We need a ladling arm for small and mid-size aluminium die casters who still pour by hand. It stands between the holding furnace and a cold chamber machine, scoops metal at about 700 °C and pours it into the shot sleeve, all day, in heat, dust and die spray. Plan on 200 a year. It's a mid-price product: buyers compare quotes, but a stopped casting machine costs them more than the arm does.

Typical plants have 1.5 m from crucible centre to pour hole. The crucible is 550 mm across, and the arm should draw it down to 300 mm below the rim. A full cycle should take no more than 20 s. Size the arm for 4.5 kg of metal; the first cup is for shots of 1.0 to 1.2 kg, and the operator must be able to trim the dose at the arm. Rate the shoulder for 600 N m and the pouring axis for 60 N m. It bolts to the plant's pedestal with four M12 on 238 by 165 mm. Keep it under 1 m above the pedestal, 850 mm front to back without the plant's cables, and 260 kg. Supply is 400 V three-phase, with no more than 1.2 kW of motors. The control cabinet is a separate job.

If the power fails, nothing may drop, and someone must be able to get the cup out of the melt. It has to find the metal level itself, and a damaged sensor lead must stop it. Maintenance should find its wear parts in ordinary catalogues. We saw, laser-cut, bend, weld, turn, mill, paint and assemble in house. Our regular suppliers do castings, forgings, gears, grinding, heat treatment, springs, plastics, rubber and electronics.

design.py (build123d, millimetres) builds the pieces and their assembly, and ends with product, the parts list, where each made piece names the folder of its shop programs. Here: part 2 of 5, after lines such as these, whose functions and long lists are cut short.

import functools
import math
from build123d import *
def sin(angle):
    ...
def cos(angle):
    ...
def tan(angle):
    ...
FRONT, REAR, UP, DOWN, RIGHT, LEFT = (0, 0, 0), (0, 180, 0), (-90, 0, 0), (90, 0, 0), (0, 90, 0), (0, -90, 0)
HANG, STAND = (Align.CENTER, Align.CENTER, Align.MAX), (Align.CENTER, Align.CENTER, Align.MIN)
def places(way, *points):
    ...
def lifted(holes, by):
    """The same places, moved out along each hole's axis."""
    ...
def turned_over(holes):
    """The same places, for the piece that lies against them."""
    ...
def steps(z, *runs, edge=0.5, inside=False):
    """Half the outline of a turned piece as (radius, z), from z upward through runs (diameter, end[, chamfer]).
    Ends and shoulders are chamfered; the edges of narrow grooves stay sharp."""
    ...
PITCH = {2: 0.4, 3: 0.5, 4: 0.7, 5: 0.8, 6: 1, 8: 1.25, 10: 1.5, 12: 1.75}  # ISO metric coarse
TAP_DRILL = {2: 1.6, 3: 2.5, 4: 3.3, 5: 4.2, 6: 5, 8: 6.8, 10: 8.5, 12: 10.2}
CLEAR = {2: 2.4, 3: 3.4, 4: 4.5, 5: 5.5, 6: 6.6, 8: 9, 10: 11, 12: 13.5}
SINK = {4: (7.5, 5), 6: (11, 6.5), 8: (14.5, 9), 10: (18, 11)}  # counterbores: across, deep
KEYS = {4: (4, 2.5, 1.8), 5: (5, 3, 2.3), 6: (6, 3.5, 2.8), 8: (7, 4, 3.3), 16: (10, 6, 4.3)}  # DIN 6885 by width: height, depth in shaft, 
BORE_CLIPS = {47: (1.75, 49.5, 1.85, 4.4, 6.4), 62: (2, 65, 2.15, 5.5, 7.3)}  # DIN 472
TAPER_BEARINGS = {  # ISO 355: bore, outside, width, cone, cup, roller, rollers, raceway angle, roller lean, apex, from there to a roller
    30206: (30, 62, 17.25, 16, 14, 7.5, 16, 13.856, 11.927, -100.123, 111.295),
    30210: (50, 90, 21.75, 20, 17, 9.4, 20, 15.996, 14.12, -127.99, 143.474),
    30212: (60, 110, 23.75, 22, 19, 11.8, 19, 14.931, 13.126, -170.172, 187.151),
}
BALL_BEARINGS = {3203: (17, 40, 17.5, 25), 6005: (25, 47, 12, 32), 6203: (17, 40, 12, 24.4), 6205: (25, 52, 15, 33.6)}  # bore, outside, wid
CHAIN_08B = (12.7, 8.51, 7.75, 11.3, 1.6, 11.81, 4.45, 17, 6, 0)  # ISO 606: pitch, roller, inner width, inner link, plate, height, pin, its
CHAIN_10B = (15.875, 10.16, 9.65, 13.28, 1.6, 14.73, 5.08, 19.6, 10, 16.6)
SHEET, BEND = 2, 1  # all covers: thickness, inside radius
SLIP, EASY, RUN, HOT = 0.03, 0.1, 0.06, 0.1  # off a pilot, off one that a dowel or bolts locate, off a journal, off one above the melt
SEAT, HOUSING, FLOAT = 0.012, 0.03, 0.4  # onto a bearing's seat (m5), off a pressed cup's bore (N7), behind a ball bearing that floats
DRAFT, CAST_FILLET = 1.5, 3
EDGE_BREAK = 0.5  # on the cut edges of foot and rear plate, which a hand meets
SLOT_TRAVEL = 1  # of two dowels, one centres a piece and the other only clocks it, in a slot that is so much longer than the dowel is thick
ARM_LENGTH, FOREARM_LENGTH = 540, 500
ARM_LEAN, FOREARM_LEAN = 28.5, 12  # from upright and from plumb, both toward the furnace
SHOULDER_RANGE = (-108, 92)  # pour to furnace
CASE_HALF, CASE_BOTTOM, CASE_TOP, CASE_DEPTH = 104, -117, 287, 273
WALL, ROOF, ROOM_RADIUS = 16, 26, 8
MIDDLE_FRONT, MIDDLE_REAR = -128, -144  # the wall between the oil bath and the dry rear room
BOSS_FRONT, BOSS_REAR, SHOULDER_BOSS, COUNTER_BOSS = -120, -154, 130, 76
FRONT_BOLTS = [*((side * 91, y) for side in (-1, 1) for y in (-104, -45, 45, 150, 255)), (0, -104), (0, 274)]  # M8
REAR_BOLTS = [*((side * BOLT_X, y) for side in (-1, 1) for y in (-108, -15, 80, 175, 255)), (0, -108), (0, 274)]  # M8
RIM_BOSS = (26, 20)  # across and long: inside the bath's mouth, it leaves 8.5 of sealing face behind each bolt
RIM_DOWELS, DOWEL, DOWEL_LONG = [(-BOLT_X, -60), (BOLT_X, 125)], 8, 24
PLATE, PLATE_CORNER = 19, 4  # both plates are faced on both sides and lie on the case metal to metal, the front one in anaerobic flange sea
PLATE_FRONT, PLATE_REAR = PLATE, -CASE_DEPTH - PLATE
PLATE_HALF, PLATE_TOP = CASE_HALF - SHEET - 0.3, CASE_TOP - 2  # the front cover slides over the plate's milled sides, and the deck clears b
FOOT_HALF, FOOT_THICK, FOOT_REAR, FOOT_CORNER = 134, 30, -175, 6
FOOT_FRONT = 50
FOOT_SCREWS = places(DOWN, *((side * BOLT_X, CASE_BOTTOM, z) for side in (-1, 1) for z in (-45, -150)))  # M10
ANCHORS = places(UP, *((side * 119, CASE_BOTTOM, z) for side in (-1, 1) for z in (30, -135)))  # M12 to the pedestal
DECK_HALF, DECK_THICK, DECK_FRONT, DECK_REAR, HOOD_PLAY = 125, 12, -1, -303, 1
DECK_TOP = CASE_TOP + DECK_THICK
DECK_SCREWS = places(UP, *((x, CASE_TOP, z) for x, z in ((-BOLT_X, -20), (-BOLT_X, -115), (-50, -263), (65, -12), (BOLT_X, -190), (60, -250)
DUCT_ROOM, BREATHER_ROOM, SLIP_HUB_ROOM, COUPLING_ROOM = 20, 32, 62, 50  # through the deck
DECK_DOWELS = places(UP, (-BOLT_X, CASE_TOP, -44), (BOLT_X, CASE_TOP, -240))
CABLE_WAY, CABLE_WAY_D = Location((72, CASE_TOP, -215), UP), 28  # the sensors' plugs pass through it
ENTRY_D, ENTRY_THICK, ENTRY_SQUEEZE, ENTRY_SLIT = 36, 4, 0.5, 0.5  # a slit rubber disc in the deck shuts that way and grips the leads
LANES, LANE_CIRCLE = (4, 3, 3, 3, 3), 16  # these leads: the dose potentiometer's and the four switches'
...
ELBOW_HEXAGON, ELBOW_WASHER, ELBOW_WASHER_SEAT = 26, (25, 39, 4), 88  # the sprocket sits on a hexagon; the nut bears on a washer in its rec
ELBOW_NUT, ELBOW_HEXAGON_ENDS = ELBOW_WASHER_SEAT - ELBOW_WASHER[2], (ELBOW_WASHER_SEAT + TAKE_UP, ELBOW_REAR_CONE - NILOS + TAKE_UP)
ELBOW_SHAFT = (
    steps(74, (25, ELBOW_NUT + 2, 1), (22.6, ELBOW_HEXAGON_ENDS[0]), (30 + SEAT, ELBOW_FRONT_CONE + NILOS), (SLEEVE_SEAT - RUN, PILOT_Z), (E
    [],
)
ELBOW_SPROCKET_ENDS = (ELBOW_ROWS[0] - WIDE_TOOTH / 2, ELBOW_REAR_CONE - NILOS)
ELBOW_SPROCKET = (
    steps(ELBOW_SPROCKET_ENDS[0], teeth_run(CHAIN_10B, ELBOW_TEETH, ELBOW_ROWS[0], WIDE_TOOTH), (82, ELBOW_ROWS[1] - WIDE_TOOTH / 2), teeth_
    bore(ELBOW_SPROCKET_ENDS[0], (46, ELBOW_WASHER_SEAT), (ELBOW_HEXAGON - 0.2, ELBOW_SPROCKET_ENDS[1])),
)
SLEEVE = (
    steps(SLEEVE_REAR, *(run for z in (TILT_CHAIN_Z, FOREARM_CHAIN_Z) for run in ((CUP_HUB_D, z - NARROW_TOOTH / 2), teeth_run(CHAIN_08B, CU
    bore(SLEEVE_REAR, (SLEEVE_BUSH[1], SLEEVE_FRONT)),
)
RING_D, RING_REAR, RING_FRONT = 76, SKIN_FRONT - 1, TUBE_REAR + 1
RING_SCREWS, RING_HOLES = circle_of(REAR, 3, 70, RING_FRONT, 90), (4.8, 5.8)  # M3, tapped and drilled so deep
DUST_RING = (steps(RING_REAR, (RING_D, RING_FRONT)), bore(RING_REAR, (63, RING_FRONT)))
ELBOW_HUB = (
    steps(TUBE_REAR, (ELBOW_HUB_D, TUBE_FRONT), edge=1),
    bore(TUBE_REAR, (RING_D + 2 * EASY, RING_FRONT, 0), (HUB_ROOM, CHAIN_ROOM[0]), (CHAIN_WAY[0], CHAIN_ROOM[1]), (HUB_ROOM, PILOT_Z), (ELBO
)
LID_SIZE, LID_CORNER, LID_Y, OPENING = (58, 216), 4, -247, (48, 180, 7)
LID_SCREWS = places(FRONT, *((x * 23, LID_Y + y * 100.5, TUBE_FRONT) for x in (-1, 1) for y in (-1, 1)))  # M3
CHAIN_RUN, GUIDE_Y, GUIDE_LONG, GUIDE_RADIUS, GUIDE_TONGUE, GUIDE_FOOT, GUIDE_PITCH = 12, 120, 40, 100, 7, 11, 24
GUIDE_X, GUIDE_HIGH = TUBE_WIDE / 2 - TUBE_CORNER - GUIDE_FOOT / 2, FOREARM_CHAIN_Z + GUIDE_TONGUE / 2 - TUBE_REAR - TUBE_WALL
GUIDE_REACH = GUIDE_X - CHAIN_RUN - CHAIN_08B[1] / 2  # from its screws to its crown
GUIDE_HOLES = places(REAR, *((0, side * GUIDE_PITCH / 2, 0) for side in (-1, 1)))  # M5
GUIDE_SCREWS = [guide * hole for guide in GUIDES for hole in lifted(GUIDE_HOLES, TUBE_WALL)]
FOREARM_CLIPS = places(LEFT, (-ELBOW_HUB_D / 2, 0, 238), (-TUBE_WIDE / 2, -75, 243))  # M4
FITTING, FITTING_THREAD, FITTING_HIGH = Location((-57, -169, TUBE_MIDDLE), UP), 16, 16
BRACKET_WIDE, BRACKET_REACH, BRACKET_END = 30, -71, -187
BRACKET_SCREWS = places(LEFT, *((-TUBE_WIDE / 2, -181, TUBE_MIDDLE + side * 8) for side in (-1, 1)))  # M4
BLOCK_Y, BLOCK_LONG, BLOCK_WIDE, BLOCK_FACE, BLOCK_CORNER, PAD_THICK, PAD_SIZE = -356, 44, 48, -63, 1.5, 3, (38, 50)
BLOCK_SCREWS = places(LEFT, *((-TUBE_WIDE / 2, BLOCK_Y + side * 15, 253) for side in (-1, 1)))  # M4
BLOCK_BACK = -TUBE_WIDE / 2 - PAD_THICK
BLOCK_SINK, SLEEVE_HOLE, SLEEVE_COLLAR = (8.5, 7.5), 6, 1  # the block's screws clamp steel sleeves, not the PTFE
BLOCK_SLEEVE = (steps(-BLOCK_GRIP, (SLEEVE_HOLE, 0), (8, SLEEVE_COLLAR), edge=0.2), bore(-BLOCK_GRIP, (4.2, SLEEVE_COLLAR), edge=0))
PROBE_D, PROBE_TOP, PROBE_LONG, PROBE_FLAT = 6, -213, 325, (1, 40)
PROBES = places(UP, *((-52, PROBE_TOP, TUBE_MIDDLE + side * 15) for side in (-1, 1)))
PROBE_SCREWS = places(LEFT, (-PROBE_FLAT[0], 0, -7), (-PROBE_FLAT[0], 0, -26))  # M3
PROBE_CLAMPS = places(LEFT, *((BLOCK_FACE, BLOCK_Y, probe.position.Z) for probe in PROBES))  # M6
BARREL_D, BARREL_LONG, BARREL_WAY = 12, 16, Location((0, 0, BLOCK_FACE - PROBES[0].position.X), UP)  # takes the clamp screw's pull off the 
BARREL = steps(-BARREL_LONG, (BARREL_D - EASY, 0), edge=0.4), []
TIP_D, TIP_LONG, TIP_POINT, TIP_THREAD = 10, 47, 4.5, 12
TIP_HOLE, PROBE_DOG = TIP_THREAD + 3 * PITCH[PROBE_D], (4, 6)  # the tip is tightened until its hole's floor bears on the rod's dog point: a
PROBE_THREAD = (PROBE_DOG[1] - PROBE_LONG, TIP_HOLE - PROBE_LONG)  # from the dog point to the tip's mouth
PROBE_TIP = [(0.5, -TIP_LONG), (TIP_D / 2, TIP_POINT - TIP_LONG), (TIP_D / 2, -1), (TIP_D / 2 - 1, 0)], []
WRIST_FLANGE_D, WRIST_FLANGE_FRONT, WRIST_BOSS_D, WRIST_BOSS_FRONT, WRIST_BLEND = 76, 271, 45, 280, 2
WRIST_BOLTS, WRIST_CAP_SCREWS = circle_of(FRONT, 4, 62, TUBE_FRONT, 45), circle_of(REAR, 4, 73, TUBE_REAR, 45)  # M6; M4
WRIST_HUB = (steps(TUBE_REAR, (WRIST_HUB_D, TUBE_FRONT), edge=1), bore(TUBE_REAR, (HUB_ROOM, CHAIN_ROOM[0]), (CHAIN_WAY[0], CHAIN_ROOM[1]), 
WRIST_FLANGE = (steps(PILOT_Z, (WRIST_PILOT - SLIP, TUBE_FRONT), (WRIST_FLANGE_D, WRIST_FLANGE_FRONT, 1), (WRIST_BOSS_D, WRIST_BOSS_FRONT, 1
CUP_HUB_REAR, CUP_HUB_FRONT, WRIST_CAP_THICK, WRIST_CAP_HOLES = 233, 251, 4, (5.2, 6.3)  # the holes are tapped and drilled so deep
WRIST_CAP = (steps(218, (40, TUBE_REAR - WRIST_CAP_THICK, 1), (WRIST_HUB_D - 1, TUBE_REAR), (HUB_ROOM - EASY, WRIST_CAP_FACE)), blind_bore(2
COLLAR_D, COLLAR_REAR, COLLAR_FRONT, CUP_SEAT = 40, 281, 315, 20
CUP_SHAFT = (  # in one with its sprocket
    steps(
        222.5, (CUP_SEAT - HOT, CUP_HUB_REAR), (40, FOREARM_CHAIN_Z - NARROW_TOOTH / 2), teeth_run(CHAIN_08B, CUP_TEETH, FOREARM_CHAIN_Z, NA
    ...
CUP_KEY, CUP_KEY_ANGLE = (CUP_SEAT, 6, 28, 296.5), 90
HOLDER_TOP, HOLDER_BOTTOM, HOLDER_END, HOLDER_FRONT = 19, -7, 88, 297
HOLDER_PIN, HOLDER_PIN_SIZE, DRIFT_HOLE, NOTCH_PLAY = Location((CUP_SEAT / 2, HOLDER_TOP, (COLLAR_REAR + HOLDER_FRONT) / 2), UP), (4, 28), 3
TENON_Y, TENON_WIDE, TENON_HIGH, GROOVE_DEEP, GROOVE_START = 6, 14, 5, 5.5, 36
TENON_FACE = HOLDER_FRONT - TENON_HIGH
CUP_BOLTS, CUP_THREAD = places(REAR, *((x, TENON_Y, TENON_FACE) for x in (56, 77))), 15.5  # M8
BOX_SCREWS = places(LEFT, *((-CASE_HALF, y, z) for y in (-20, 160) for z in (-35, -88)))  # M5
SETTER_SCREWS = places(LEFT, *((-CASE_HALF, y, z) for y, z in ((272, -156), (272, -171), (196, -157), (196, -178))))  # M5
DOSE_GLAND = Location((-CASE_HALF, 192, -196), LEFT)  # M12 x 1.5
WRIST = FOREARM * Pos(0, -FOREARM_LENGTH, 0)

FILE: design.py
CUP = WRIST * Rot(0, 0, -FOREARM_LEAN)


# Features that many pieces share


def section(profile):
    """The half section of a turned piece, in the XZ plane."""
    outside, inside = profile
    inside = inside or [(0, outside[0][1]), (0, outside[-1][1])]
    if inside[0][1] > outside[0][1]:  # a blind bore
        inside = [(0, outside[0][1]), *inside]
    with BuildSketch(Plane.XZ) as half:
        Polygon(*outside, *inside[::-1], align=None)
    return half.sketch


def drill(holes, d, depth):
    with Locations(*holes):
        Cylinder(d / 2, depth, align=HANG, mode=Mode.SUBTRACT)


def tap(holes, size, depth, drilled=None):
    """Blind threads, drilled three pitches deeper where there is room."""
    drill(holes, size, depth)
    drill(holes, TAP_DRILL[size], drilled or depth + 3 * PITCH[size])


def counterbore(holes, size, depth):
    drill(holes, CLEAR[size], depth)
    drill(holes, *SINK[size])


def dowel_slot(pair, d=DOWEL):
    """The slot for the second of two dowels. It points at the first, so it takes up the error in their distance."""
    first, second = pair
    with BuildSketch(Plane(second.position, second.position - first.position, second.z_axis.direction)) as slot:
        SlotOverall(d + SLOT_TRAVEL, d + SLIP)
    return slot.sketch


def hole_and_slot(pair, depth, d=DOWEL):
    drill(pair[:1], d, depth)
    extrude(dowel_slot(pair, d), -depth, mode=Mode.SUBTRACT)


def slab(x, y, z, mode=Mode.ADD):
    """A block between two limits on each axis."""
    with Locations((sum(x) / 2, sum(y) / 2, sum(z) / 2)):
        Box(abs(x[1] - x[0]), abs(y[1] - y[0]), abs(z[1] - z[0]), mode=mode)


def rod(d, z0, z1, mode=Mode.ADD):
    with Locations((0, 0, (z0 + z1) / 2)):
        Cylinder(d / 2, abs(z1 - z0), mode=mode)


def cast_bosses(faces, d, foot, stock, radius=CAST_FILLET, mode=Mode.ADD):
    """Drafted bosses that rise out of a fillet at z = foot to their faces, with stock on these."""
    high = abs(faces[0].position.Z - foot)
    with BuildPart(mode=Mode.PRIVATE) as boss:
        with BuildSketch(Plane.XZ):
            with BuildLine():
                flank, top = (d / 2 - radius * tan(DRAFT), radius - high), (d / 2 - (high + stock) * tan(DRAFT), stock)
                Polyline(flank, top, (0, stock), (0, -high), (d / 2 + radius, -high))
                TangentArc(flank, (d / 2 + radius, -high), tangent=(sin(DRAFT), -cos(DRAFT)))
            make_face()
        revolve(axis=Axis.Z)
    add([face * boss.part for face in faces], mode=mode)


def key_seat(key):
    """Where a key lies: on the +x side of its shaft, with its length along z."""
    shaft, width, _, middle = key
    return Location((shaft / 2 - KEYS[width][1], 0, middle), RIGHT)


def key_top(shaft, width):
    """How far a key stands out from its shaft's axis."""
    return shaft / 2 + KEYS[width][0] - KEYS[width][1]


def keyway(key, turn=0):
    with BuildSketch(Plane(Rot(0, 0, turn) * key_seat(key))) as slot:
        SlotOverall(key[2], key[1])
    return slot.sketch


def hub_keyway(key, z0, z1, turn=0):
    with Locations(Rot(0, 0, turn)):
        slab((0, key[0] / 2 + KEYS[key[1]][2]), (-key[1] / 2, key[1] / 2), (z0, z1), Mode.SUBTRACT)


def hexagon(flats, z, turn=0):
    with BuildSketch(Plane.XY.offset(z)) as outline:
        RegularPolygon(flats / 2, 6, major_radius=False, rotation=turn)
    return outline.sketch


def tooth_gaps(module, teeth, shift, z):
    """The gaps between involute teeth of 20 degrees; a tooth points along +x."""
    pitch, pressure = module * teeth / 2, math.radians(20)
    base, root, tip = pitch * math.cos(pressure), pitch - module * (1.25 - shift), pitch + module * (1.2 + shift)
    half = (math.pi / 2 + 2 * shift * tan(20) - BACKLASH / module) / teeth + math.tan(pressure) - pressure

    def flank(r, side):
        roll = math.acos(min(base / r, 1))
        angle = math.pi / teeth + side * (math.pi / teeth - half + math.tan(roll) - roll)
        return r * math.cos(angle), r * math.sin(angle)

    start = max(base, root)
    radii = [start + (tip - start) * (k / 5) ** 1.5 for k in range(6)]
    with BuildSketch() as gap:
        with BuildLine():
            for side in (-1, 1):
                Spline(*[flank(r, side) for r in radii])
                if start > root:
                    Line(flank(root, side), flank(start, side))
            RadiusArc(flank(root, -1), flank(root, 1), -root)
            Line(flank(tip, -1), flank(tip, 1))
        make_face()
    with BuildSketch(Plane.XY.offset(z)) as gaps:
        with PolarLocations(0, teeth):
            add(gap.sketch)
    return gaps.sketch


def roller_gap(chain, teeth):
    """Half a sprocket's gap after ISO 606, from its floor on +x: floor, end of the seat, a point on the flank, the flank's end."""
    pitch, roller = chain[0] / sin(180 / teeth) / 2, chain[1]
    seat, flank, span = 0.51 * roller, 0.12 * roller * (teeth + 2), 70 - 45 / teeth
    centre = Vector(pitch - (seat + flank) * cos(span), (seat + flank) * sin(span))
    on_flank = [centre + Vector(flank * cos(a - span), flank * sin(a - span)) for a in (0, 20 * roller / flank, 40 * roller / flank)]
    return [(pitch - seat, 0), *((p.X, p.Y) for p in on_flank)]


def sprocket_gaps(chain, teeth, z):
    """The gaps for a chain's rollers; one points along +x."""
    floor, seat, middle, tip = roller_gap(chain, teeth)
    with BuildSketch() as gap:
        with BuildLine():
            ThreePointArc(seat, floor, (seat[0], -seat[1]))
            for side in (-1, 1):
                ThreePointArc(*[(x, side * y) for x, y in (seat, middle, tip)])
            Polyline(tip, (tip[0] + 2, 0), (tip[0], -tip[1]))
        make_face()
    with BuildSketch(Plane.XY.offset(z)) as gaps:
        with PolarLocations(0, teeth):
            add(gap.sketch)
    return gaps.sketch


def inset(corners, offsets):
    """The corners of an anticlockwise outline after each edge has moved inward by its offset."""
    points = [Vector(*corner) for corner in corners]
    ways = [(b - a).normalized() for a, b in zip(points, points[1:] + points[:1])]
    normals = [Vector(-way.Y, way.X) for way in ways]
    out = []
    for k, point in enumerate(points):
        (n, a), (m, b) = (normals[k - 1], offsets[k - 1]), (normals[k], offsets[k])
        cross = n.X * m.Y - n.Y * m.X
        out.append((point.X + (a * m.Y - b * n.Y) / cross, point.Y + (b * n.X - a * m.X) / cross))
    return out


def flange(start, end, out, way, height, over=(0, 0), thick=SHEET, radius=BEND):
    """A square bend and its leg. The bend begins at the line start to end on the sheet's outer face, which runs on
    toward out; the leg stands along way, and reaches past the bend's two ends by over."""
    start, end, out, way, outer = Vector(start), Vector(end), Vector(out), Vector(way), thick + radius
    plane = Plane(start, x_dir=out, z_dir=out.cross(way))
    along = (end - start).normalized()
    with BuildPart() as bent:
        with BuildSketch(plane):
            with Locations((0, outer)):
                Circle(outer)
                Circle(radius, mode=Mode.SUBTRACT)
            Rectangle(outer, outer, align=Align.MIN, mode=Mode.INTERSECT)
        extrude(amount=(end - start).length, dir=along)
        with BuildSketch(Plane(start - along * over[0], x_dir=out, z_dir=plane.z_dir)):
            with Locations((radius, outer)):
                Rectangle(thick, height - outer, align=Align.MIN)
        extrude(amount=(end - start).length + sum(over), dir=along)
    return bent.part


def tray(plane, corners, heights, thick=SHEET, radius=BEND):
    """A sheet with its outer face on the plane and a flange of that height behind each edge of its outline.
    Neighbouring flanges meet at their inner edges, ready for welding, with a relief between their bends."""
    outer = thick + radius
    flat = [Vector(*p) for p in inset(corners, [outer if height else 0 for height in heights])]
    ways = [(b - a).normalized() for a, b in zip(flat, flat[1:] + flat[:1])]
    reliefs = [0.5 if heights[k - 1] and heights[k] else 0 for k in range(len(flat))]
    closes = [relief and relief + radius * tan(ways[k - 1].get_angle(ways[k]) / 2) - 0.1 for k, relief in enumerate(reliefs)]
    with BuildPart() as sheet:
        with BuildSketch(plane):
            Polygon(*flat, align=None)
        extrude(amount=-thick)
        for k, height in enumerate(heights):
            if height:
                after = (k + 1) % len(flat)
                ends = plane.from_local_coords(flat[k] + ways[k] * reliefs[k]), plane.from_local_coords(flat[after] - ways[k] * reliefs[after])
                add(flange(*ends, (ends[1] - ends[0]).normalized().cross(plane.z_dir), -plane.z_dir, height, (closes[k], closes[after]), thick, radius))
    return sheet.part


def rectangle(x, y):
    return [(x[0], y[0]), (x[1], y[0]), (x[1], y[1]), (x[0], y[1])]


def turned(profile):
    with BuildPart() as piece:
        revolve(section(profile), Axis.Z)
    return piece.part


# Gear case and its covers

COUNTER_SEATS = [ARM_COUNTER * Pos(0, 0, HUB_END), CUP_COUNTER * Location((0, 0, CUP_NECK), REAR)]
CUP_BOSSES = [(COUNTER_SEATS[1], 56), (CUP_COUNTER * TORQUE_POST, TORQUE_POST_D)]
RIM_FRONT, RIM_REAR = (places(way, *((x, y, z) for x, y in bolts)) for way, z, bolts in ((FRONT, 0, FRONT_BOLTS), (REAR, -CASE_DEPTH, REAR_BOLTS)))
RIMS = [Location(), Location((0, 0, -CASE_DEPTH), REAR)]
DOWELS_FRONT, DOWELS_REAR = ([rim * Pos(x, y) for x, y in RIM_DOWELS] for rim in RIMS)
CARTRIDGE_HOLES = [WORM_TOPS[0] * hole * Pos(0, 0, -CARTRIDGE_FLANGE_THICK) for hole in CARTRIDGE_SCREWS]


def case_room(floor, mouth, bosses):
    """One of the case's two rooms, from the middle wall out, less its bosses (face, diameter, stock)."""
    with BuildPart() as room:
        slab((WALL - CASE_HALF, CASE_HALF - WALL), (CASE_BOTTOM + WALL, CASE_TOP - ROOF), (floor, mouth))
        fillet([edge for edge in room.edges() if abs(edge.center().Z - mouth) > 1], ROOM_RADIUS)
        for face, d, stock in bosses:
            cast_bosses([face], d, floor, stock, mode=Mode.SUBTRACT)
    return room.part


def rim_boss(past):
    """A boss with a round end, behind a bolt of the front plate."""
    with BuildPart() as boss:
        with BuildSketch(Plane.XZ):
            with BuildLine():
                radius, long = RIM_BOSS[0] / 2, RIM_BOSS[1]
                Polyline((0, -long - radius), (0, past), (radius, past), (radius, -long))
                RadiusArc((radius, -long), (0, -long - radius), radius)
            make_face()
        revolve(axis=Axis.Z)
    return boss.part


def case_rooms(stock=0, past=0):
    """Oil bath and dry room; stock stands on the faces that are milled, and the rooms run past the case's ends."""
    with BuildPart() as bath:
        add(case_room(MIDDLE_FRONT, past, [(Location((0, 0, BOSS_FRONT)), SHOULDER_BOSS, 0), (COUNTER_SEATS[0], COUNTER_BOSS, stock)]))
        with Locations(*[Location((x, y), math.degrees(math.atan2(y, x))) for x, y in FRONT_BOLTS if y < CASE_TOP - ROOF]):
            add(rim_boss(past), mode=Mode.SUBTRACT)
        fillet([edge for edge in bath.edges(Select.NEW) if edge.center().Z < past - 1], CAST_FILLET)
        with BuildSketch(Plane(STOP)):  # the rib that holds the stop pin
            with Locations((0, STOP_RIB[1])):
                RectangleRounded(STOP_RIB[0], STOP.position.Y + STOP_RIB[1] - CASE_BOTTOM, ROOM_RADIUS, align=(Align.CENTER, Align.MAX))
        extrude(amount=MIDDLE_FRONT - STOP.position.Z, mode=Mode.SUBTRACT)
    return [bath.part, case_room(MIDDLE_REAR, -CASE_DEPTH - past, [(face, d, stock) for face, d in ((Location((0, 0, BOSS_REAR), REAR), SHOULDER_BOSS), *CUP_BOSSES)])]


def ball_seat(seats, number, play=0):
    _, outside, width, _ = BALL_BEARINGS[number]
    drill(seats, outside, width + play)
    drill(seats, outside - 10, width + play + SEAT_RELIEF[1])
    lead_in(seats, outside)


def lead_in(holes, d, edge=0.5):
    with Locations(*holes):
        Cone(d / 2 - edge, d / 2 + edge, 2 * edge, align=HANG, mode=Mode.SUBTRACT)


def duct_mouth():
    with BuildSketch(Plane(DUCT_MOUTH)) as mouth:
        SlotOverall(DUCT_MOUTH_SIZE[1], DUCT_MOUTH_SIZE[0], rotation=90)
    return mouth.sketch


def hatch_way():
    with BuildPart() as opening:
        with BuildSketch(Plane(HATCH)):
            RectangleRounded(*HATCH_SIZE)
        extrude(amount=-WALL, taper=DRAFT)
    return opening.part


def make_gear_case():
    with BuildPart() as case:
        slab((-CASE_HALF, CASE_HALF), (CASE_BOTTOM, CASE_TOP), (-CASE_DEPTH, 0))
        add(case_rooms(), mode=Mode.SUBTRACT)
        rod(REAR_BORE, BOSS_REAR, REAR_CUP, Mode.SUBTRACT)
        rod(MIDDLE_SEAL[1], REAR_CUP, SEAL_LIP, Mode.SUBTRACT)
        rod(SEAL_LIP_D, SEAL_LIP, BOSS_FRONT, Mode.SUBTRACT)
        lead_in(places(REAR, (0, 0, BOSS_REAR)), REAR_BORE)
        lead_in(places(REAR, (0, 0, REAR_CUP)), MIDDLE_SEAL[1])
        ball_seat(COUNTER_SEATS[:1], 6205)
        ball_seat(COUNTER_SEATS[1:], 6203)
        tap([CUP_COUNTER * TORQUE_SCREW], 8, 16)
        drill([CUP_COUNTER * POST_DOWEL], TORQUE_DOWEL[0], TORQUE_DOWEL_SUNK)
        drill([STOP], STOP_HOLE, STOP_SUNK)
        tap(RIM_FRONT + RIM_REAR, 8, 18)
        drill(DOWELS_FRONT + DOWELS_REAR + DECK_DOWELS, DOWEL, 14)
        tap(SHELF_SCREWS, 5, 11)
        drill(WORM_TOPS[:1], CARTRIDGE_D, ROOF)
        drill(WORM_TOPS[:1], CARTRIDGE_FLANGE, CARTRIDGE_FLANGE_THICK)
        lead_in(lifted(WORM_TOPS[:1], -CARTRIDGE_FLANGE_THICK), CARTRIDGE_D)
        drill(WORM_TOPS[1:], COUPLING_WAY, ROOF)
        drill(CARTRIDGE_HOLES, 6, ROOF - CARTRIDGE_FLANGE_THICK + 2)
        tap(DECK_SCREWS, 8, 16)
        drill([CABLE_WAY], CABLE_WAY_D, ROOF + 2)
        drill([BREATHER], 16, ROOF)
        drill([DUCT], DUCT_D, CASE_TOP - DUCT_END)
        extrude(duct_mouth(), -DUCT_MOUTH_SIZE[2], mode=Mode.SUBTRACT)
        tap(EYES, 12, WALL + 8)
        drill([DOSE_GLAND], 12, WALL)
        drill([FILLER, SIGHT_GLASS], 20, WALL)
        drill([DRAIN], 14, WALL)
        add(hatch_way(), mode=Mode.SUBTRACT)
        tap(BOX_SCREWS + SETTER_SCREWS + HATCH_SCREWS, 5, 10)
        tap([CABLE_CLIP], 4, 8)
        tap(FOOT_SCREWS, 10, 18)
        drill(FLOOR_HOLES, *PLUG_RECESS)
        with Locations(*lifted(FLOOR_HOLES, -PLUG_RECESS[1])):  # the drill's point
            Cone(0, PLUG_RECESS[0] / 2, PLUG_RECESS[0] / 2 / tan(59), align=HANG, mode=Mode.SUBTRACT)
        drill(FLOOR_HOLES + WALL_HOLES, 10, WALL)
    return case.part


def foot_blank():
    with BuildPart() as foot:
        slab((-FOOT_HALF, FOOT_HALF), (CASE_BOTTOM - FOOT_THICK, CASE_BOTTOM), (FOOT_REAR, FOOT_FRONT))
        fillet(foot.edges().filter_by(Axis.Y), FOOT_CORNER)
    return foot.part


def make_foot():
    with BuildPart() as foot:
        add(foot_blank())
        chamfer(foot.faces().filter_by(Axis.Y).edges(), EDGE_BREAK)
        counterbore(lifted(FOOT_SCREWS, FOOT_THICK), 10, FOOT_THICK)
        drill(ANCHORS, CLEAR[12], FOOT_THICK)
        lead_in(lifted(FOOT_SCREWS, FOOT_THICK), SINK[10][0], EDGE_BREAK)
        lead_in(ANCHORS, CLEAR[12], EDGE_BREAK)
    return foot.part


FRONT_PLATE_SEAT = ARM_COUNTER * Location((0, 0, ARM_JOURNAL), REAR)
REAR_PLATE_SEATS = [CUP_COUNTER * Pos(0, 0, CUP_JOURNAL), Location((0, 0, TILT_BEARING))]


def plate_outline(stock=0):
    """The front plate's outline, with stock round it."""
    with BuildSketch() as outline:
        with Locations((0, (PLATE_TOP + CASE_BOTTOM + SHEET) / 2)):
            RectangleRounded(2 * (PLATE_HALF + stock), PLATE_TOP - CASE_BOTTOM - SHEET + 2 * stock, PLATE_CORNER + stock)
    return outline.sketch


def make_front_plate():
    with BuildPart() as plate:
        extrude(plate_outline(), PLATE)
        rod(SNOUT_PILOT, 0, PLATE_FRONT, Mode.SUBTRACT)
        ball_seat([FRONT_PLATE_SEAT], 6205, FLOAT)
        drill(lifted(RIM_FRONT, PLATE), CLEAR[8], PLATE)
        hole_and_slot(turned_over(DOWELS_FRONT), 13)  # blind, so that no oil follows them
        lead_in(places(FRONT, (0, 0, PLATE_FRONT)), SNOUT_PILOT, 1)
        drill(SNOUT_DOWELS, DOWEL, 13)
        tap(SNOUT_SCREWS, 6, 13)
        tap(COVER_SCREWS, 5, 10)
    return plate.part


def rear_plate_blank():
    with BuildPart() as plate:
        slab((-CASE_HALF, CASE_HALF), (CASE_BOTTOM, PLATE_TOP), (PLATE_REAR, PLATE_REAR + PLATE))
    return plate.part


def make_rear_plate():
    with BuildPart() as plate:
        add(rear_plate_blank())
        chamfer(plate.edges().group_by(Axis.Z)[0], EDGE_BREAK)
        ball_seat(REAR_PLATE_SEATS[:1], 6205, FLOAT)
        ball_seat(REAR_PLATE_SEATS[1:], 6005, FLOAT)
        drill(lifted(RIM_REAR, PLATE), CLEAR[8], PLATE)
        hole_and_slot(turned_over(DOWELS_REAR), PLATE)
    return plate.part


def make_motor_deck():
    with BuildPart() as deck:
        slab((HOOD_PLAY - DECK_HALF, DECK_HALF), (CASE_TOP, DECK_TOP), (DECK_REAR, DECK_FRONT))
        for holes, d in ((WORM_TOPS[:1], SLIP_HUB_ROOM), (WORM_TOPS[1:], COUPLING_ROOM), (DECK_SCREWS, CLEAR[8]), ([CABLE_WAY], ENTRY_D), ([DUCT], DUCT_ROOM), ([BREATHER], BREATHER_ROOM)):
            drill(lifted(holes, DECK_THICK), d, DECK_THICK)
        hole_and_slot(lifted(DECK_DOWELS, DECK_THICK), DECK_THICK)
        drill(EAR_SCREWS[0] + EAR_SCREWS[1], 8, DECK_THICK)
        drill(EAR_DOWELS[0] + EAR_DOWELS[1], DOWEL, DECK_THICK)
        drill([EARTH, *PANEL_SCREWS], 5, DECK_THICK)
        tap(HOOD_SCREWS, 5, 10)
    return deck.part


def motor_flange(k, motor):
    """A disc under the motor with three ears that a driver reaches from above."""
    with BuildPart() as plate:
        with BuildSketch(Plane(WORM_TOPS[k]).offset(DECK_THICK)):
            Circle(motor[0] / 2)
            for turn, reach in EARS[k]:
                SlotCenterPoint((reach / 2 * cos(turn), reach / 2 * sin(turn)), (reach * cos(turn), reach * sin(turn)), MOTOR_EAR)
        extrude(amount=MOTOR_FLANGE)
        drill([MOTOR_SEATS[k]], motor[3], MOTOR_FLANGE)
        lead_in([MOTOR_SEATS[k]], motor[3])
        counterbore(MOTOR_SCREWS[k], 6, MOTOR_FLANGE)
        drill(lifted(EAR_SCREWS[k], MOTOR_FLANGE), CLEAR[8], MOTOR_FLANGE)
        hole_and_slot(lifted(EAR_DOWELS[k], MOTOR_FLANGE), MOTOR_FLANGE)
    return plate.part


def make_arm_motor_flange():
    return motor_flange(0, ARM_MOTOR)


def make_cup_motor_flange():
    return motor_flange(1, CUP_MOTOR)


def make_terminal_panel():
    with BuildPart() as panel:
        outline = rectangle((-PANEL_SIDES[1], -PANEL_SIDES[0]), (DECK_TOP, PANEL_TOP))
        add(tray(Plane((0, 0, PANEL_REAR), (-1, 0, 0), (0, 0, -1)), outline, [PANEL_FOOT, 0, 0, PANEL_RIB], PANEL_THICK, PANEL_THICK))
        drill(SOCKETS, SOCKET_HOLE, PANEL_THICK)
        drill(SOCKET_SCREWS, 3, PANEL_THICK)
        drill([DISTRIBUTOR * hole for hole in DISTRIBUTOR_SCREWS], 4, PANEL_THICK)
        drill(lifted(PANEL_SCREWS, PANEL_THICK), CLEAR[5], PANEL_THICK)
    return panel.part


def make_cable_entry():
    with BuildPart() as disc:
        with BuildSketch(Plane(CABLE_WAY)):
            Circle((ENTRY_D + ENTRY_SQUEEZE) / 2)
            with PolarLocations(LANE_CIRCLE / 2, len(LANES)):
                Rectangle(ENTRY_D / 2, ENTRY_SLIT, align=(Align.MIN, Align.CENTER), mode=Mode.SUBTRACT)
        extrude(amount=ENTRY_THICK)
        for hole, d in zip(lifted(LANE_HOLES, ENTRY_THICK), LANES):
            drill([hole], d - 0.2, ENTRY_THICK)
    return disc.part


def arch(radius, bottom, z):
    with BuildSketch(Plane.XY.offset(z)) as outline:
        with BuildLine():
            Polyline((-radius, HOOD_CENTRE), (-radius, bottom), (radius, bottom), (radius, HOOD_CENTRE))
            ThreePointArc((radius, HOOD_CENTRE), (0, HOOD_CENTRE + radius), (-radius, HOOD_CENTRE))
        make_face()
    return outline.sketch


def make_hood_shell():
    with BuildPart() as shell:
        extrude(arch(HOOD_RADIUS, CASE_TOP, -HOOD_DEPTH), HOOD_DEPTH)
        extrude(arch(HOOD_RADIUS - SHEET, CASE_TOP, -HOOD_DEPTH), HOOD_DEPTH, mode=Mode.SUBTRACT)
        drill(lifted(HOOD_SCREWS[3:], SHEET), CLEAR[5], SHEET)
    return shell.part


def make_hood_front():
    with BuildPart() as front:
        extrude(arch(HOOD_RADIUS - SHEET, DECK_TOP, -SHEET), SHEET)
    return front.part

def make_hood_back():
    with BuildPart() as back:
        extrude(arch(HOOD_RADIUS - SHEET, CASE_TOP, -HOOD_DEPTH), SHEET)
        drill(lifted(HOOD_SCREWS[:3], SHEET), CLEAR[5], SHEET)
        with BuildSketch(Plane.XY.offset(-HOOD_DEPTH)):
            with Locations(*VENTS):
                SlotOverall(*VENT)
            with Locations((PANEL_X, SOCKETS[1].position.Y + SOCKET_NOTCH / 2)):  # the hood lifts off past the sockets
                RectangleRounded(SOCKET_NOTCH, 3 * SOCKET_NOTCH, 3, align=(Align.CENTER, Align.MAX))
        extrude(amount=SHEET, mode=Mode.SUBTRACT)
    return back.part


def make_hood_seat():
    with BuildPart() as tab:
        Box(*HOOD_SEAT, align=STAND)
    return tab.part


def make_front_cover():
    with BuildPart() as cover:
        add(tray(Plane.XY.offset(COVER_FRONT), rectangle((-CASE_HALF, CASE_HALF), (CASE_BOTTOM + COVER_LIFT, DECK_TOP)), [COVER_LIP, *[COVER_FRONT - COVER_LIFT] * 3]))
        rod(SNOUT_OPENING, COVER_FRONT - SHEET, COVER_FRONT, Mode.SUBTRACT)
        drill(lifted(COVER_SCREWS, SHEET), CLEAR[5], SHEET)
    return cover.part


# Drives


def make_worm_cartridge():
    with BuildPart() as cartridge:
        revolve(section(CARTRIDGE), Axis.Z)
        slab((-CARTRIDGE_D, WINDOW_X), (-CARTRIDGE_D, CARTRIDGE_D), (MESH_Z - WINDOW_LENGTH / 2, MESH_Z + WINDOW_LENGTH / 2), Mode.SUBTRACT)
        counterbore(CARTRIDGE_SCREWS, 6, CARTRIDGE_FLANGE_THICK)
    return cartridge.part


def make_thrust_ring():
    with BuildPart() as ring:
        revolve(section(THRUST_RING), Axis.Z)
        with Locations((0, 0, RING_THREAD_ENDS[1])):  # for a slotted tube spanner
            Box(2 * RING_THREAD, *RING_SLOT, align=HANG, mode=Mode.SUBTRACT)
    return ring.part


def pinion_shaft(profile, teeth, shift, span, key):
    with BuildPart() as shaft:
        revolve(section(profile), Axis.Z)
        extrude(tooth_gaps(SPUR_MODULE, teeth, shift, span[0]), span[1] - span[0], mode=Mode.SUBTRACT)
        extrude(keyway(key), key[1], mode=Mode.SUBTRACT)
    return shaft.part


def make_arm_pinion():
    return pinion_shaft(ARM_COUNTERSHAFT, ARM_PINION_TEETH, ARM_SHIFT, ARM_PINION, WHEEL_KEY)


def make_cup_pinion():
    return pinion_shaft(CUP_COUNTERSHAFT, CUP_PINION_TEETH, 0, CUP_PINION, GEARBOX_KEY)


def torque_slot():
    with BuildSketch(Plane(POST_DOWEL)) as slot:
        SlotOverall(TORQUE_SLOT, TORQUE_DOWEL[0] + SLIP, rotation=90)
    return slot.sketch


def torque_arm_blank():
    reach = POST_DOWEL.position.Y
    with BuildPart() as arm:
        with BuildSketch(Plane.XY.offset(GEARBOX_BODY[2] / 2)):
            Circle(TORQUE_ARM[0] / 2)
            SlotCenterPoint((0, reach / 2), (0, reach), TORQUE_ARM[1])
            Circle(GEARBOX_PILOT / 2 + 0.2, mode=Mode.SUBTRACT)
        extrude(amount=TORQUE_ARM_THICK)
        drill(lifted(GEARBOX_SCREWS, TORQUE_ARM_THICK), CLEAR[6], TORQUE_ARM_THICK)
        drill(lifted([TORQUE_SCREW], TORQUE_ARM_THICK), CLEAR[8], TORQUE_ARM_THICK)
    return arm.part


def make_torque_arm():
    with BuildPart() as arm:
        add(torque_arm_blank())
        hole_and_slot(lifted(GEARBOX_DOWELS, TORQUE_ARM_THICK), TORQUE_ARM_THICK, TORQUE_DOWEL[0])
        extrude(torque_slot(), TORQUE_ARM_THICK, mode=Mode.SUBTRACT)
    return arm.part


def stop_groove():
    """The way that the stop pin takes through the gear as the arm swings."""
    start = ARM_LEAN - 90 + SHOULDER_RANGE[0] - OVERTRAVEL
    with BuildSketch(Plane.XY.offset(GEAR_REAR)) as groove:
        with BuildLine(mode=Mode.PRIVATE) as middle:
            CenterArc((0, 0), -STOP.position.Y, start, SHOULDER_RANGE[1] - SHOULDER_RANGE[0] + 2 * OVERTRAVEL)
        SlotArc(middle.edge(), STOP_GROOVE[0])
    return groove.sketch


def make_shoulder_gear():
    with BuildPart() as gear:
        revolve(section(SHOULDER_GEAR), Axis.Z)
        extrude(tooth_gaps(SPUR_MODULE, SHOULDER_TEETH, -ARM_SHIFT, GEAR_REAR), GEAR_FRONT - GEAR_REAR, mode=Mode.SUBTRACT)
        hub_keyway(GEAR_KEY, GEAR_HUB_END, GEAR_FRONT)
        extrude(stop_groove(), STOP_GROOVE[1], mode=Mode.SUBTRACT)
    return gear.part


def make_tilt_gear():
    with BuildPart() as gear:
        revolve(section(TILT_GEAR), Axis.Z)
        extrude(tooth_gaps(SPUR_MODULE, TILT_TEETH, 0, TILT_GEAR_REAR), TILT_GEAR_FRONT - TILT_GEAR_REAR, mode=Mode.SUBTRACT)
        hub_keyway(TILT_KEYS[0], TILT_BEARING, TILT_GEAR_FRONT)
    return gear.part


# Shoulder


def make_snout():
    with BuildPart() as snout:
        revolve(section(SNOUT), Axis.Z)
        drill(FIXED_SCREWS, CLEAR[6], SNOUT_FRONT - PLATE_FRONT)
        drill(turned_over(SNOUT_DOWELS) + FIXED_DOWELS, DOWEL, 14)
    return snout.part


def make_fixed_sprocket():
    with BuildPart() as sprocket:
        revolve(section(FIXED_SPROCKET), Axis.Z)
        extrude(sprocket_gaps(CHAIN_10B, FIXED_TEETH, FIXED_FACE), -WIDE_TOOTH - CHAIN_10B[9], mode=Mode.SUBTRACT)
        drill(lifted(FIXED_SCREWS, FIXED_FACE - SNOUT_FRONT), CLEAR[6], FIXED_FACE - SNOUT_FRONT)
        drill(lifted(FIXED_DOWELS, FIXED_FACE - SNOUT_FRONT), DOWEL, FIXED_FACE - SNOUT_FRONT)
    return sprocket.part


def make_shoulder_shaft():
    with BuildPart() as shaft:
        revolve(section(SHOULDER_SHAFT), Axis.Z)
        extrude(keyway(GEAR_KEY), GEAR_KEY[1], mode=Mode.SUBTRACT)
        drill(HUB_SCREWS, 10, FLANGE_FRONT - FLANGE_REAR)
        drill(HUB_DOWEL, DOWEL, FLANGE_FRONT - FLANGE_REAR)
    return shaft.part


def make_tilt_shaft():
    with BuildPart() as shaft:
        revolve(section(TILT_SHAFT), Axis.Z)
        for key in TILT_KEYS:
            extrude(keyway(key), key[1], mode=Mode.SUBTRACT)
    return shaft.part


def cam_outline(base, z):
    """A round cam with one lobe on +x."""
    with BuildSketch(Plane.XY.offset(z)) as outline:
        with BuildLine():
            foot, top = (base * cos(1.2 * CAM_SPAN), base * sin(1.2 * CAM_SPAN)), (CAM_LOBE * cos(CAM_SPAN / 2), CAM_LOBE * sin(CAM_SPAN / 2))
            ThreePointArc(foot, (-base, 0), (foot[0], -foot[1]))
            ThreePointArc(top, (CAM_LOBE, 0), (top[0], -top[1]))
            for side in (-1, 1):
                Line((foot[0], side * foot[1]), (top[0], side * top[1]))
        make_face()
    return outline.sketch


def make_limit_cam():
    with BuildPart() as cam:
        revolve(section(CAM), Axis.Z)
        extrude(cam_outline(CAM_BASE, 0), CAM_PITCH, mode=Mode.INTERSECT)
        drill([CAM_SCREW], 6, CAM_BASE)
    return cam.part


def make_tilt_cam():
    with BuildPart() as cam:
        extrude(cam_outline(TILT_CAM_BASE, 0), TILT_CAM_THICK)
        rod(TILT_D + 0.3, 0, TILT_CAM_THICK, Mode.SUBTRACT)
        drill([TILT_CAM_SCREW], 5, TILT_CAM_BASE)
    return cam.part


def make_switch_shelf():
    with BuildPart() as shelf:
        add(tray(Plane((SHELF_X, 0, 0), (0, 1, 0), (1, 0, 0)), rectangle((-SHELF_HALF, SHELF_HALF), (SHELF_END, BOSS_REAR)), [0, 0, SHELF_X - SHELF_FOOT, 0], SHELF_THICK, SHELF_THICK))
        drill(lifted(SHELF_SCREWS, SHELF_THICK), CLEAR[5], SHELF_THICK)
        drill(SENSORS, 8, SHELF_THICK)
    return shelf.part


def small_teeth(z):
    extrude(sprocket_gaps(CHAIN_08B, CUP_TEETH, z), NARROW_TOOTH / 2, both=True, mode=Mode.SUBTRACT)


def make_tilt_sprocket():
    with BuildPart() as sprocket:
        revolve(section(TILT_SPROCKET), Axis.Z)
        small_teeth(TILT_CHAIN_Z)
        hub_keyway(TILT_KEYS[1], NOSE_CLIP, TILT_HUB_END)
    return sprocket.part


# Upper arm


def both_sides(half):
    return [*half, *((-x, y) for x, y in half[::-1])]


def body_half(y):
    """Half the arm casting's width between the ledge and the elbow."""
    return BODY_HALF + (BODY_END - BODY_HALF) * (y - BODY_LEDGE) / (ARM_LENGTH - BODY_LEDGE)


def arm_casting(stock=0):
    """The upper arm as it is cast, parted at the web's rear face, with stock on the faces that are machined."""
    with BuildPart() as arm:
        with BuildSketch(Plane.XY.offset(WEB_REAR)):
            with BuildLine():
                Polyline((-BODY_END, ARM_LENGTH), (-BODY_HALF, BODY_LEDGE), (-BODY_HALF, BODY_TAIL), (BODY_HALF, BODY_TAIL), (BODY_HALF, BODY_LEDGE), (BODY_END, ARM_LENGTH))
                ThreePointArc((BODY_END, ARM_LENGTH), (0, ARM_LENGTH + BODY_END), (-BODY_END, ARM_LENGTH))
            make_face()
        extrude(amount=RIB_FRONT - WEB_REAR, taper=DRAFT)
        for side, screws in SIDE_SCREWS.items():  # pads under the covers' side screws
            for screw in screws:
                x, y, _ = screw.position
                with BuildSketch(Plane.XY.offset(WEB_REAR)):
                    Polygon(*rectangle(sorted((side * (body_half(y) - RIB / 2), x + side * 4)), (y - PAD_LONG / 2, y + PAD_LONG / 2)), align=None)
                extrude(amount=RIB_FRONT - WEB_REAR, taper=DRAFT)
        with BuildSketch(Plane.YZ):  # seat of the counterweight
            Polygon((BODY_TAIL - 1, WEB_FRONT + stock), (BODY_LEDGE - stock, WEB_FRONT + stock), (BODY_LEDGE - stock / 2, RIB_FRONT + 1), (BODY_TAIL - 1, RIB_FRONT + 1), align=None)
        extrude(amount=SKIN_WIDE, both=True, mode=Mode.SUBTRACT)
        for y0, y1 in BAYS:
            with BuildPart(mode=Mode.SUBTRACT) as bay:
                with BuildSketch(Plane.XY.offset(RIB_FRONT)) as mouth:
                    Polygon(*both_sides([(body_half(y0) - RIB, y0), (body_half(y1) - RIB, y1)]), align=None)
                    fillet(mouth.vertices(), BAY_CORNER)
                extrude(amount=RIB_FRONT - WEB_FRONT, dir=(0, 0, -1), taper=DRAFT)
                fillet(bay.edges().group_by(Axis.Z)[0], BAY_FILLET)
        cast_bosses(places(FRONT, (0, 0, HUB_FRONT)), HUB_D, WEB_FRONT, stock)
        cast_bosses(places(REAR, (0, 0, FLANGE_FRONT)), HUB_D, WEB_REAR, stock, 1.5)
        cast_bosses(places(FRONT, (0, ARM_LENGTH, ELBOW_BOSS_FRONT)), ELBOW_BOSS_D, RIB_FRONT, stock, 1.5)
        cast_bosses(places(REAR, (0, ARM_LENGTH, ELBOW_BOSS_REAR)), ELBOW_BOSS_D, WEB_REAR, stock, 2.5)
        cast_bosses(GUARD_SCREWS, GUARD_POST, WEB_REAR, stock)
        cast_bosses(COVER_RESTS, COVER_REST, WEB_FRONT, stock)
        with BuildSketch(Plane.XY.offset(WEB_FRONT)):  # post under the covers' seam
            with Locations((0, SEAM_YS[1])):
                RectangleRounded(*POST, 6)
        extrude(amount=SKIN_FRONT - SHEET + stock - WEB_FRONT, taper=DRAFT)
    return arm.part


def make_arm_body():
    with BuildPart() as arm:
        add(arm_casting())
        with Locations(*SIDE_SCREWS[-1], *SIDE_SCREWS[1]):  # the pads' faces
            Box(3 * (RIB_FRONT - WEB_REAR), 2 * PAD_LONG, 10, align=STAND, mode=Mode.SUBTRACT)
        rod(NOSE_D, FLANGE_FRONT, HUB_FRONT, Mode.SUBTRACT)
        lead_in(places(REAR, (0, 0, FLANGE_FRONT)), NOSE_D, 1)
        drill(lifted(HUB_SCREWS, HUB_FRONT - FLANGE_FRONT), CLEAR[10], HUB_FRONT - FLANGE_FRONT)
        drill(lifted(HUB_DOWEL, HUB_FRONT - FLANGE_FRONT), DOWEL, HUB_FRONT - FLANGE_FRONT)
        with Locations((0, ARM_LENGTH)):
            rod(TAPER_BEARINGS[30206][1], ELBOW_BOSS_REAR, ELBOW_BOSS_FRONT, Mode.SUBTRACT)
            for z in ELBOW_GROOVES:
                rod(BORE_CLIPS[62][1], z, z + BORE_CLIPS[62][2], Mode.SUBTRACT)
        lead_in([Location((0, ARM_LENGTH, ELBOW_BOSS_FRONT)), Location((0, ARM_LENGTH, ELBOW_BOSS_REAR), REAR)], TAPER_BEARINGS[30206][1])
        drill(lifted(WEIGHT_SCREWS, WEB_FRONT - WEB_REAR), CLEAR[12], WEB_FRONT - WEB_REAR)
        drill(lifted(WEIGHT_SCREWS, WEB_FRONT - WEB_REAR), *SPOT_FACE)
        drill(WEB_HOLES, CLEAR[10], WEB_FRONT - WEB_REAR)
        tap(SEAM_SCREWS[2:], 5, 12)
        tap(SIDE_SCREWS[-1] + SIDE_SCREWS[1], 5, 11.5)
        tap(GUARD_SCREWS, 6, 13)
        drill([NIPPLE], 6, BODY_END)
    return arm.part


def weight_casting(stock=0):
    """The counterweight as it is cast, parted where its bevel begins."""
    parting = WEIGHT_FRONT - WEIGHT_BEVEL
    with BuildPart() as weight:
        with BuildSketch(Plane.XY.offset(parting), mode=Mode.PRIVATE) as outline:
            Polygon(*both_sides([(WEIGHT_HALF - WEIGHT_CORNER, WEIGHT_END), (WEIGHT_HALF, WEIGHT_END + WEIGHT_CORNER), (WEIGHT_HALF, WEIGHT_START)]), align=None)
        extrude(outline.sketch, parting - WEIGHT_REAR, dir=(0, 0, -1), taper=WEIGHT_DRAFT)
        extrude(outline.sketch, WEIGHT_BEVEL, taper=35)
        with BuildSketch(Plane.YZ):  # seat on the arm's web
            Polygon((WEIGHT_HEEL + stock / 2, WEIGHT_REAR - 1), (0, WEIGHT_REAR - 1), (0, WEB_FRONT - stock), (WEIGHT_HEEL + stock, WEB_FRONT - stock), align=None)
        extrude(amount=SKIN_WIDE, both=True, mode=Mode.SUBTRACT)
        with BuildSketch(Plane.XY.offset(WEIGHT_FRONT)):  # pad under the covers' seam
            with Locations((0, SEAM_YS[0])):
                RectangleRounded(*WEIGHT_PAD, 6)
        extrude(amount=SKIN_FRONT - SHEET + stock - WEIGHT_FRONT, taper=5)
    return weight.part


def make_counterweight():
    with BuildPart() as weight:
        add(weight_casting())
        tap(WEIGHT_SCREWS, 12, 23)
        tap(SEAM_SCREWS[:2], 5, 12)
    return weight.part


def make_right_cover():
    with BuildPart() as cover:
        add(tray(Plane.XY.offset(SKIN_FRONT), [(SEAM / 2, SKIN_START), *SKIN, (SEAM / 2, SKIN_END)], [0, *[SKIN_FRONT - SKIN_REAR] * 4, 0]))
        with BuildSketch(Plane.XY.offset(SKIN_FRONT)):
            with Locations((0, ARM_LENGTH)):
                Circle(RING_HOLE / 2)
            with Locations(*[(SEAM_X, y + SEAM_SLOT / 2) for y in SEAM_YS]):
                SlotCenterToCenter(SEAM_SLOT, CLEAR[5], rotation=90)
        extrude(amount=-SHEET, mode=Mode.SUBTRACT)
        drill(lifted(SIDE_SCREWS[1], SHEET), CLEAR[5], SHEET)
        drill(lifted([NIPPLE], SKIN_END - NIPPLE.position.Y), NIPPLE_HOLE, SHEET)
    return cover.part


def make_left_cover():
    with BuildPart() as cover:
        add(mirror(make_right_cover(), Plane.YZ, mode=Mode.PRIVATE))
    return cover.part


def make_back_guard():
    with BuildPart() as guard:
        with BuildSketch(Plane.XY.offset(SKIN_REAR)):
            Polygon(*inset(both_sides(SKIN), [SHEET + 1] * 7 + [0]), align=None)
            Circle(SNOUT_OPENING / 2, mode=Mode.SUBTRACT)
        extrude(amount=SHEET)
        drill(lifted(GUARD_SCREWS, SHEET), CLEAR[6], SHEET)
    return guard.part


# Elbow and forearm


def centre_hole(z):
    with Locations((0, 0, z)):
        Cone(0, CENTRE_HOLE / 2, CENTRE_HOLE / 2 / tan(30), align=HANG, mode=Mode.SUBTRACT)


def make_elbow_shaft():
    with BuildPart() as shaft:
        revolve(section(ELBOW_SHAFT), Axis.Z)
        with BuildSketch(Plane.XY.offset(ELBOW_HEXAGON_ENDS[0])):
            Circle(ELBOW_HEXAGON)
            RegularPolygon((ELBOW_HEXAGON - SLIP) / 2, 6, major_radius=False, mode=Mode.SUBTRACT)
        extrude(amount=ELBOW_HEXAGON_ENDS[1] - ELBOW_HEXAGON_ENDS[0], mode=Mode.SUBTRACT)
        drill(turned_over(CAP_DOWELS), DOWEL, CAP_DOWEL_SUNK + 0.5)
        drill(lifted(CAP_BOLTS, CAP_FRONT - TUBE_FRONT), CLEAR[6], CAP_FRONT - TUBE_FRONT)
        centre_hole(CAP_BOSS_FRONT)
    return shaft.part


def make_elbow_sprocket():
    with BuildPart() as sprocket:
        revolve(section(ELBOW_SPROCKET), Axis.Z)
        extrude(sprocket_gaps(CHAIN_10B, ELBOW_TEETH, ELBOW_SPROCKET_ENDS[0]), WIDE_TOOTH + CHAIN_10B[9], mode=Mode.SUBTRACT)
        extrude(hexagon(ELBOW_HEXAGON, ELBOW_WASHER_SEAT), ELBOW_SPROCKET_ENDS[1] - ELBOW_WASHER_SEAT, mode=Mode.SUBTRACT)
    return sprocket.part


def make_elbow_sleeve():
    with BuildPart() as sleeve:
        revolve(section(SLEEVE), Axis.Z)
        for z in (TILT_CHAIN_Z, FOREARM_CHAIN_Z):
            small_teeth(z)
    return sleeve.part


def make_dust_ring():
    with BuildPart() as ring:
        revolve(section(DUST_RING), Axis.Z)
        drill(lifted(RING_SCREWS, RING_FRONT - RING_REAR), CLEAR[3], RING_FRONT - RING_REAR)
    return ring.part


def chain_way(way):
    with BuildSketch(Plane(Location((0, 0, FOREARM_CHAIN_Z), way))) as window:
        RectangleRounded(*CHAIN_WAY)
    return window.sketch


def make_elbow_hub():
    with BuildPart() as hub:
        revolve(section(ELBOW_HUB), Axis.Z)
        extrude(chain_way(DOWN), ELBOW_HUB_D / 2, mode=Mode.SUBTRACT)
        tap(CAP_BOLTS, 6, *HUB_THREAD)
        drill(CAP_DOWELS, DOWEL, CAP_DOWEL_LONG - CAP_DOWEL_SUNK)
        tap(RING_SCREWS, 3, *RING_HOLES)
        tap(FOREARM_CLIPS[:1], 4, 5.2)
    return hub.part


def make_wrist_hub():
    with BuildPart() as hub:
        revolve(section(WRIST_HUB), Axis.Z)
        extrude(chain_way(UP), WRIST_HUB_D / 2, mode=Mode.SUBTRACT)
        tap(WRIST_BOLTS, 6, *HUB_THREAD)
        tap(WRIST_CAP_SCREWS, 4, *WRIST_CAP_HOLES)
    return hub.part


def make_forearm_tube():
    with BuildPart() as tube:
        with BuildSketch(Plane(Location((0, TUBE_ENDS[0], TUBE_MIDDLE), UP))):
            RectangleRounded(TUBE_WIDE, TUBE_THICK, TUBE_CORNER)
            RectangleRounded(TUBE_WIDE - 2 * TUBE_WALL, TUBE_THICK - 2 * TUBE_WALL, TUBE_CORNER - TUBE_WALL, mode=Mode.SUBTRACT)
        extrude(amount=TUBE_ENDS[1] - TUBE_ENDS[0])
        for y, d in ((0, ELBOW_HUB_D), (-FOREARM_LENGTH, WRIST_HUB_D)):  # coped to its hubs
            drill(places(FRONT, (0, y, TUBE_FRONT)), d, TUBE_THICK)
        with BuildSketch(Plane.XY.offset(TUBE_FRONT)):
            with Locations((0, LID_Y)):
                RectangleRounded(*OPENING)
        extrude(amount=-TUBE_WALL, mode=Mode.SUBTRACT)
        drill(LID_SCREWS, 3, TUBE_WALL + 1)
        drill(BRACKET_SCREWS + BLOCK_SCREWS + FOREARM_CLIPS[1:], 4, TUBE_WALL + 1)
        drill(GUIDE_SCREWS, CLEAR[5], TUBE_WALL)
    return tube.part


def guide_outline():
    """A chain guide from above; its crown looks toward -x."""
    with BuildSketch() as outline:
        with Locations((GUIDE_FOOT / 2, 0)):
            Rectangle(GUIDE_X, GUIDE_LONG, align=(Align.MAX, Align.CENTER))
        with Locations((GUIDE_RADIUS - GUIDE_REACH, 0)):
            Circle(GUIDE_RADIUS, mode=Mode.INTERSECT)
    return outline.sketch


def make_chain_guide():
    with BuildPart() as guide:
        extrude(guide_outline(), GUIDE_HIGH)
        slab((-GUIDE_X, -GUIDE_FOOT / 2), (-GUIDE_LONG, GUIDE_LONG), (0, GUIDE_HIGH - GUIDE_TONGUE), Mode.SUBTRACT)  # the rear link plates pass under the tongue
        tap(GUIDE_HOLES, 5, 10)
    return guide.part


def label_plate(place, size, corner, thick, screws, hole):
    with BuildPart() as plate:
        with BuildSketch(Plane(place)):
            RectangleRounded(*size, corner)
        extrude(amount=thick)
        drill(lifted(screws, thick), hole, thick)
    return plate.part


def make_inspection_plate():
    return label_plate(Pos(0, LID_Y, TUBE_FRONT), LID_SIZE, LID_CORNER, SHEET, LID_SCREWS, CLEAR[3])

def make_switch_cover():
    return label_plate(HATCH, HATCH_LID, 8, SHEET, HATCH_SCREWS, CLEAR[5])


def make_conduit_bracket():
    top = FITTING.position.Y
    with BuildPart() as bracket:
        add(tray(Plane((0, top, TUBE_MIDDLE), (1, 0, 0), (0, 1, 0)), rectangle((BRACKET_REACH, -TUBE_WIDE / 2), (-BRACKET_WIDE / 2, BRACKET_WIDE / 2)), [0, top - BRACKET_END, 0, 0]))
        fillet(bracket.edges().filter_by(Axis.Y).group_by(Axis.X)[0], 8)
        fillet(bracket.edges().filter_by(Axis.X).group_by(Axis.Y)[0], 3)
        drill([FITTING], FITTING_THREAD + 0.3, SHEET)
        drill(lifted(BRACKET_SCREWS, SHEET), CLEAR[4], SHEET)
    return bracket.part


def make_probe_pad():
    return label_plate(Location((-TUBE_WIDE / 2, BLOCK_Y, TUBE_MIDDLE), LEFT), PAD_SIZE, 2, PAD_THICK, BLOCK_SCREWS, CLEAR[4])


BLOCK_HOLES = lifted(BLOCK_SCREWS, -TUBE_WIDE / 2 - BLOCK_FACE)
PROBE_HOLES = lifted(PROBES, BLOCK_Y + BLOCK_LONG / 2 - PROBE_TOP)


def make_probe_block():
    with BuildPart() as block:
        slab((BLOCK_FACE, BLOCK_BACK), (BLOCK_Y - BLOCK_LONG / 2, BLOCK_Y + BLOCK_LONG / 2), (TUBE_MIDDLE - BLOCK_WIDE / 2, TUBE_MIDDLE + BLOCK_WIDE / 2))
        fillet(block.edges().filter_by(Axis.X), BLOCK_CORNER)
        drill(PROBE_HOLES, PROBE_D + 0.1, BLOCK_LONG)
        drill(BLOCK_HOLES, SLEEVE_HOLE, BLOCK_BACK - BLOCK_FACE)
        drill(BLOCK_HOLES, *BLOCK_SINK)
        drill(PROBE_CLAMPS, BARREL_D, BARREL_LONG)
    return block.part


def make_block_sleeve():
    return turned(BLOCK_SLEEVE)


def make_probe_clamp():
    with BuildPart() as barrel:
        revolve(section(BARREL), Axis.Z)
        drill(lifted([BARREL_WAY], BARREL_D / 2), PROBE_D + 0.1, BARREL_D)
        drill([Location()], 6, -BARREL_WAY.position.Z)
    return barrel.part


PROBE_ROD = steps(-PROBE_LONG, (PROBE_DOG[0], PROBE_THREAD[0], 0.2), (PROBE_D, 0), edge=0.6), []


def make_probe_rod():
    with BuildPart() as probe:
        revolve(section(PROBE_ROD), Axis.Z)
        slab((-PROBE_D, -PROBE_FLAT[0]), (-PROBE_D, PROBE_D), (-PROBE_FLAT[1], 0), Mode.SUBTRACT)
        drill(PROBE_SCREWS, 3, PROBE_D)
    return probe.part


def make_probe_tip():
    with BuildPart() as tip:
        revolve(section(PROBE_TIP), Axis.Z)
        tap([Location()], PROBE_D, TIP_THREAD)
    return tip.part


# Wrist and cup


def make_wrist_flange():
    with BuildPart() as cap:
        revolve(section(WRIST_FLANGE), Axis.Z)
        fillet(cap.edges().filter_by(GeomType.CIRCLE).filter_by_position(Axis.Z, WRIST_FLANGE_FRONT - 0.1, WRIST_FLANGE_FRONT + 0.1).sort_by(SortBy.RADIUS)[0], WRIST_BLEND)
        drill(lifted(WRIST_BOLTS, WRIST_FLANGE_FRONT - TUBE_FRONT), CLEAR[6], WRIST_FLANGE_FRONT - TUBE_FRONT)
    return cap.part


def make_wrist_cap():
    with BuildPart() as cap:
        revolve(section(WRIST_CAP), Axis.Z)
        drill(lifted(WRIST_CAP_SCREWS, WRIST_CAP_THICK), CLEAR[4], WRIST_CAP_THICK)
    return cap.part


def pin_notch():
    """The section of the notch across the cup shaft."""
    with BuildSketch(Plane(HOLDER_PIN)) as notch:
        with Locations((-NOTCH_PLAY, 0)):
            SlotCenterToCenter(2 * NOTCH_PLAY, HOLDER_PIN_SIZE[0], rotation=90)
            Rectangle(HOLDER_PIN_SIZE[0], HOLDER_PIN_SIZE[0] + 2 * NOTCH_PLAY, align=(Align.MIN, Align.CENTER))
    return notch.sketch


def make_cup_shaft():
    with BuildPart() as shaft:
        revolve(section(CUP_SHAFT), Axis.Z)
        small_teeth(FOREARM_CHAIN_Z)
        extrude(keyway(CUP_KEY, CUP_KEY_ANGLE), CUP_KEY[1], mode=Mode.SUBTRACT)
        extrude(pin_notch(), -HOLDER_PIN_SIZE[1], mode=Mode.SUBTRACT)
        centre_hole(CUP_SHAFT[0][-1][1])
    return shaft.part


def holder_outline(z):
    with BuildSketch(Plane.XY.offset(z)) as outline:
        Circle(COLLAR_D / 2)
        Polygon(*rectangle((0, HOLDER_END), (HOLDER_BOTTOM, HOLDER_TOP)), align=None)
        fillet([v for v in outline.vertices() if v.X > 1], 7)
    return outline.sketch


def holder_groove():
    """Takes the cup's tenon; it runs out at the lever's end."""
    with BuildSketch(Plane.XY.offset(HOLDER_FRONT)) as groove:
        with Locations((GROOVE_START, TENON_Y)):
            SlotOverall(HOLDER_END + TENON_WIDE - GROOVE_START, TENON_WIDE, align=(Align.MIN, Align.CENTER))
    return groove.sketch


HOLDER_HOLES = lifted(CUP_BOLTS, TENON_FACE - COLLAR_REAR)
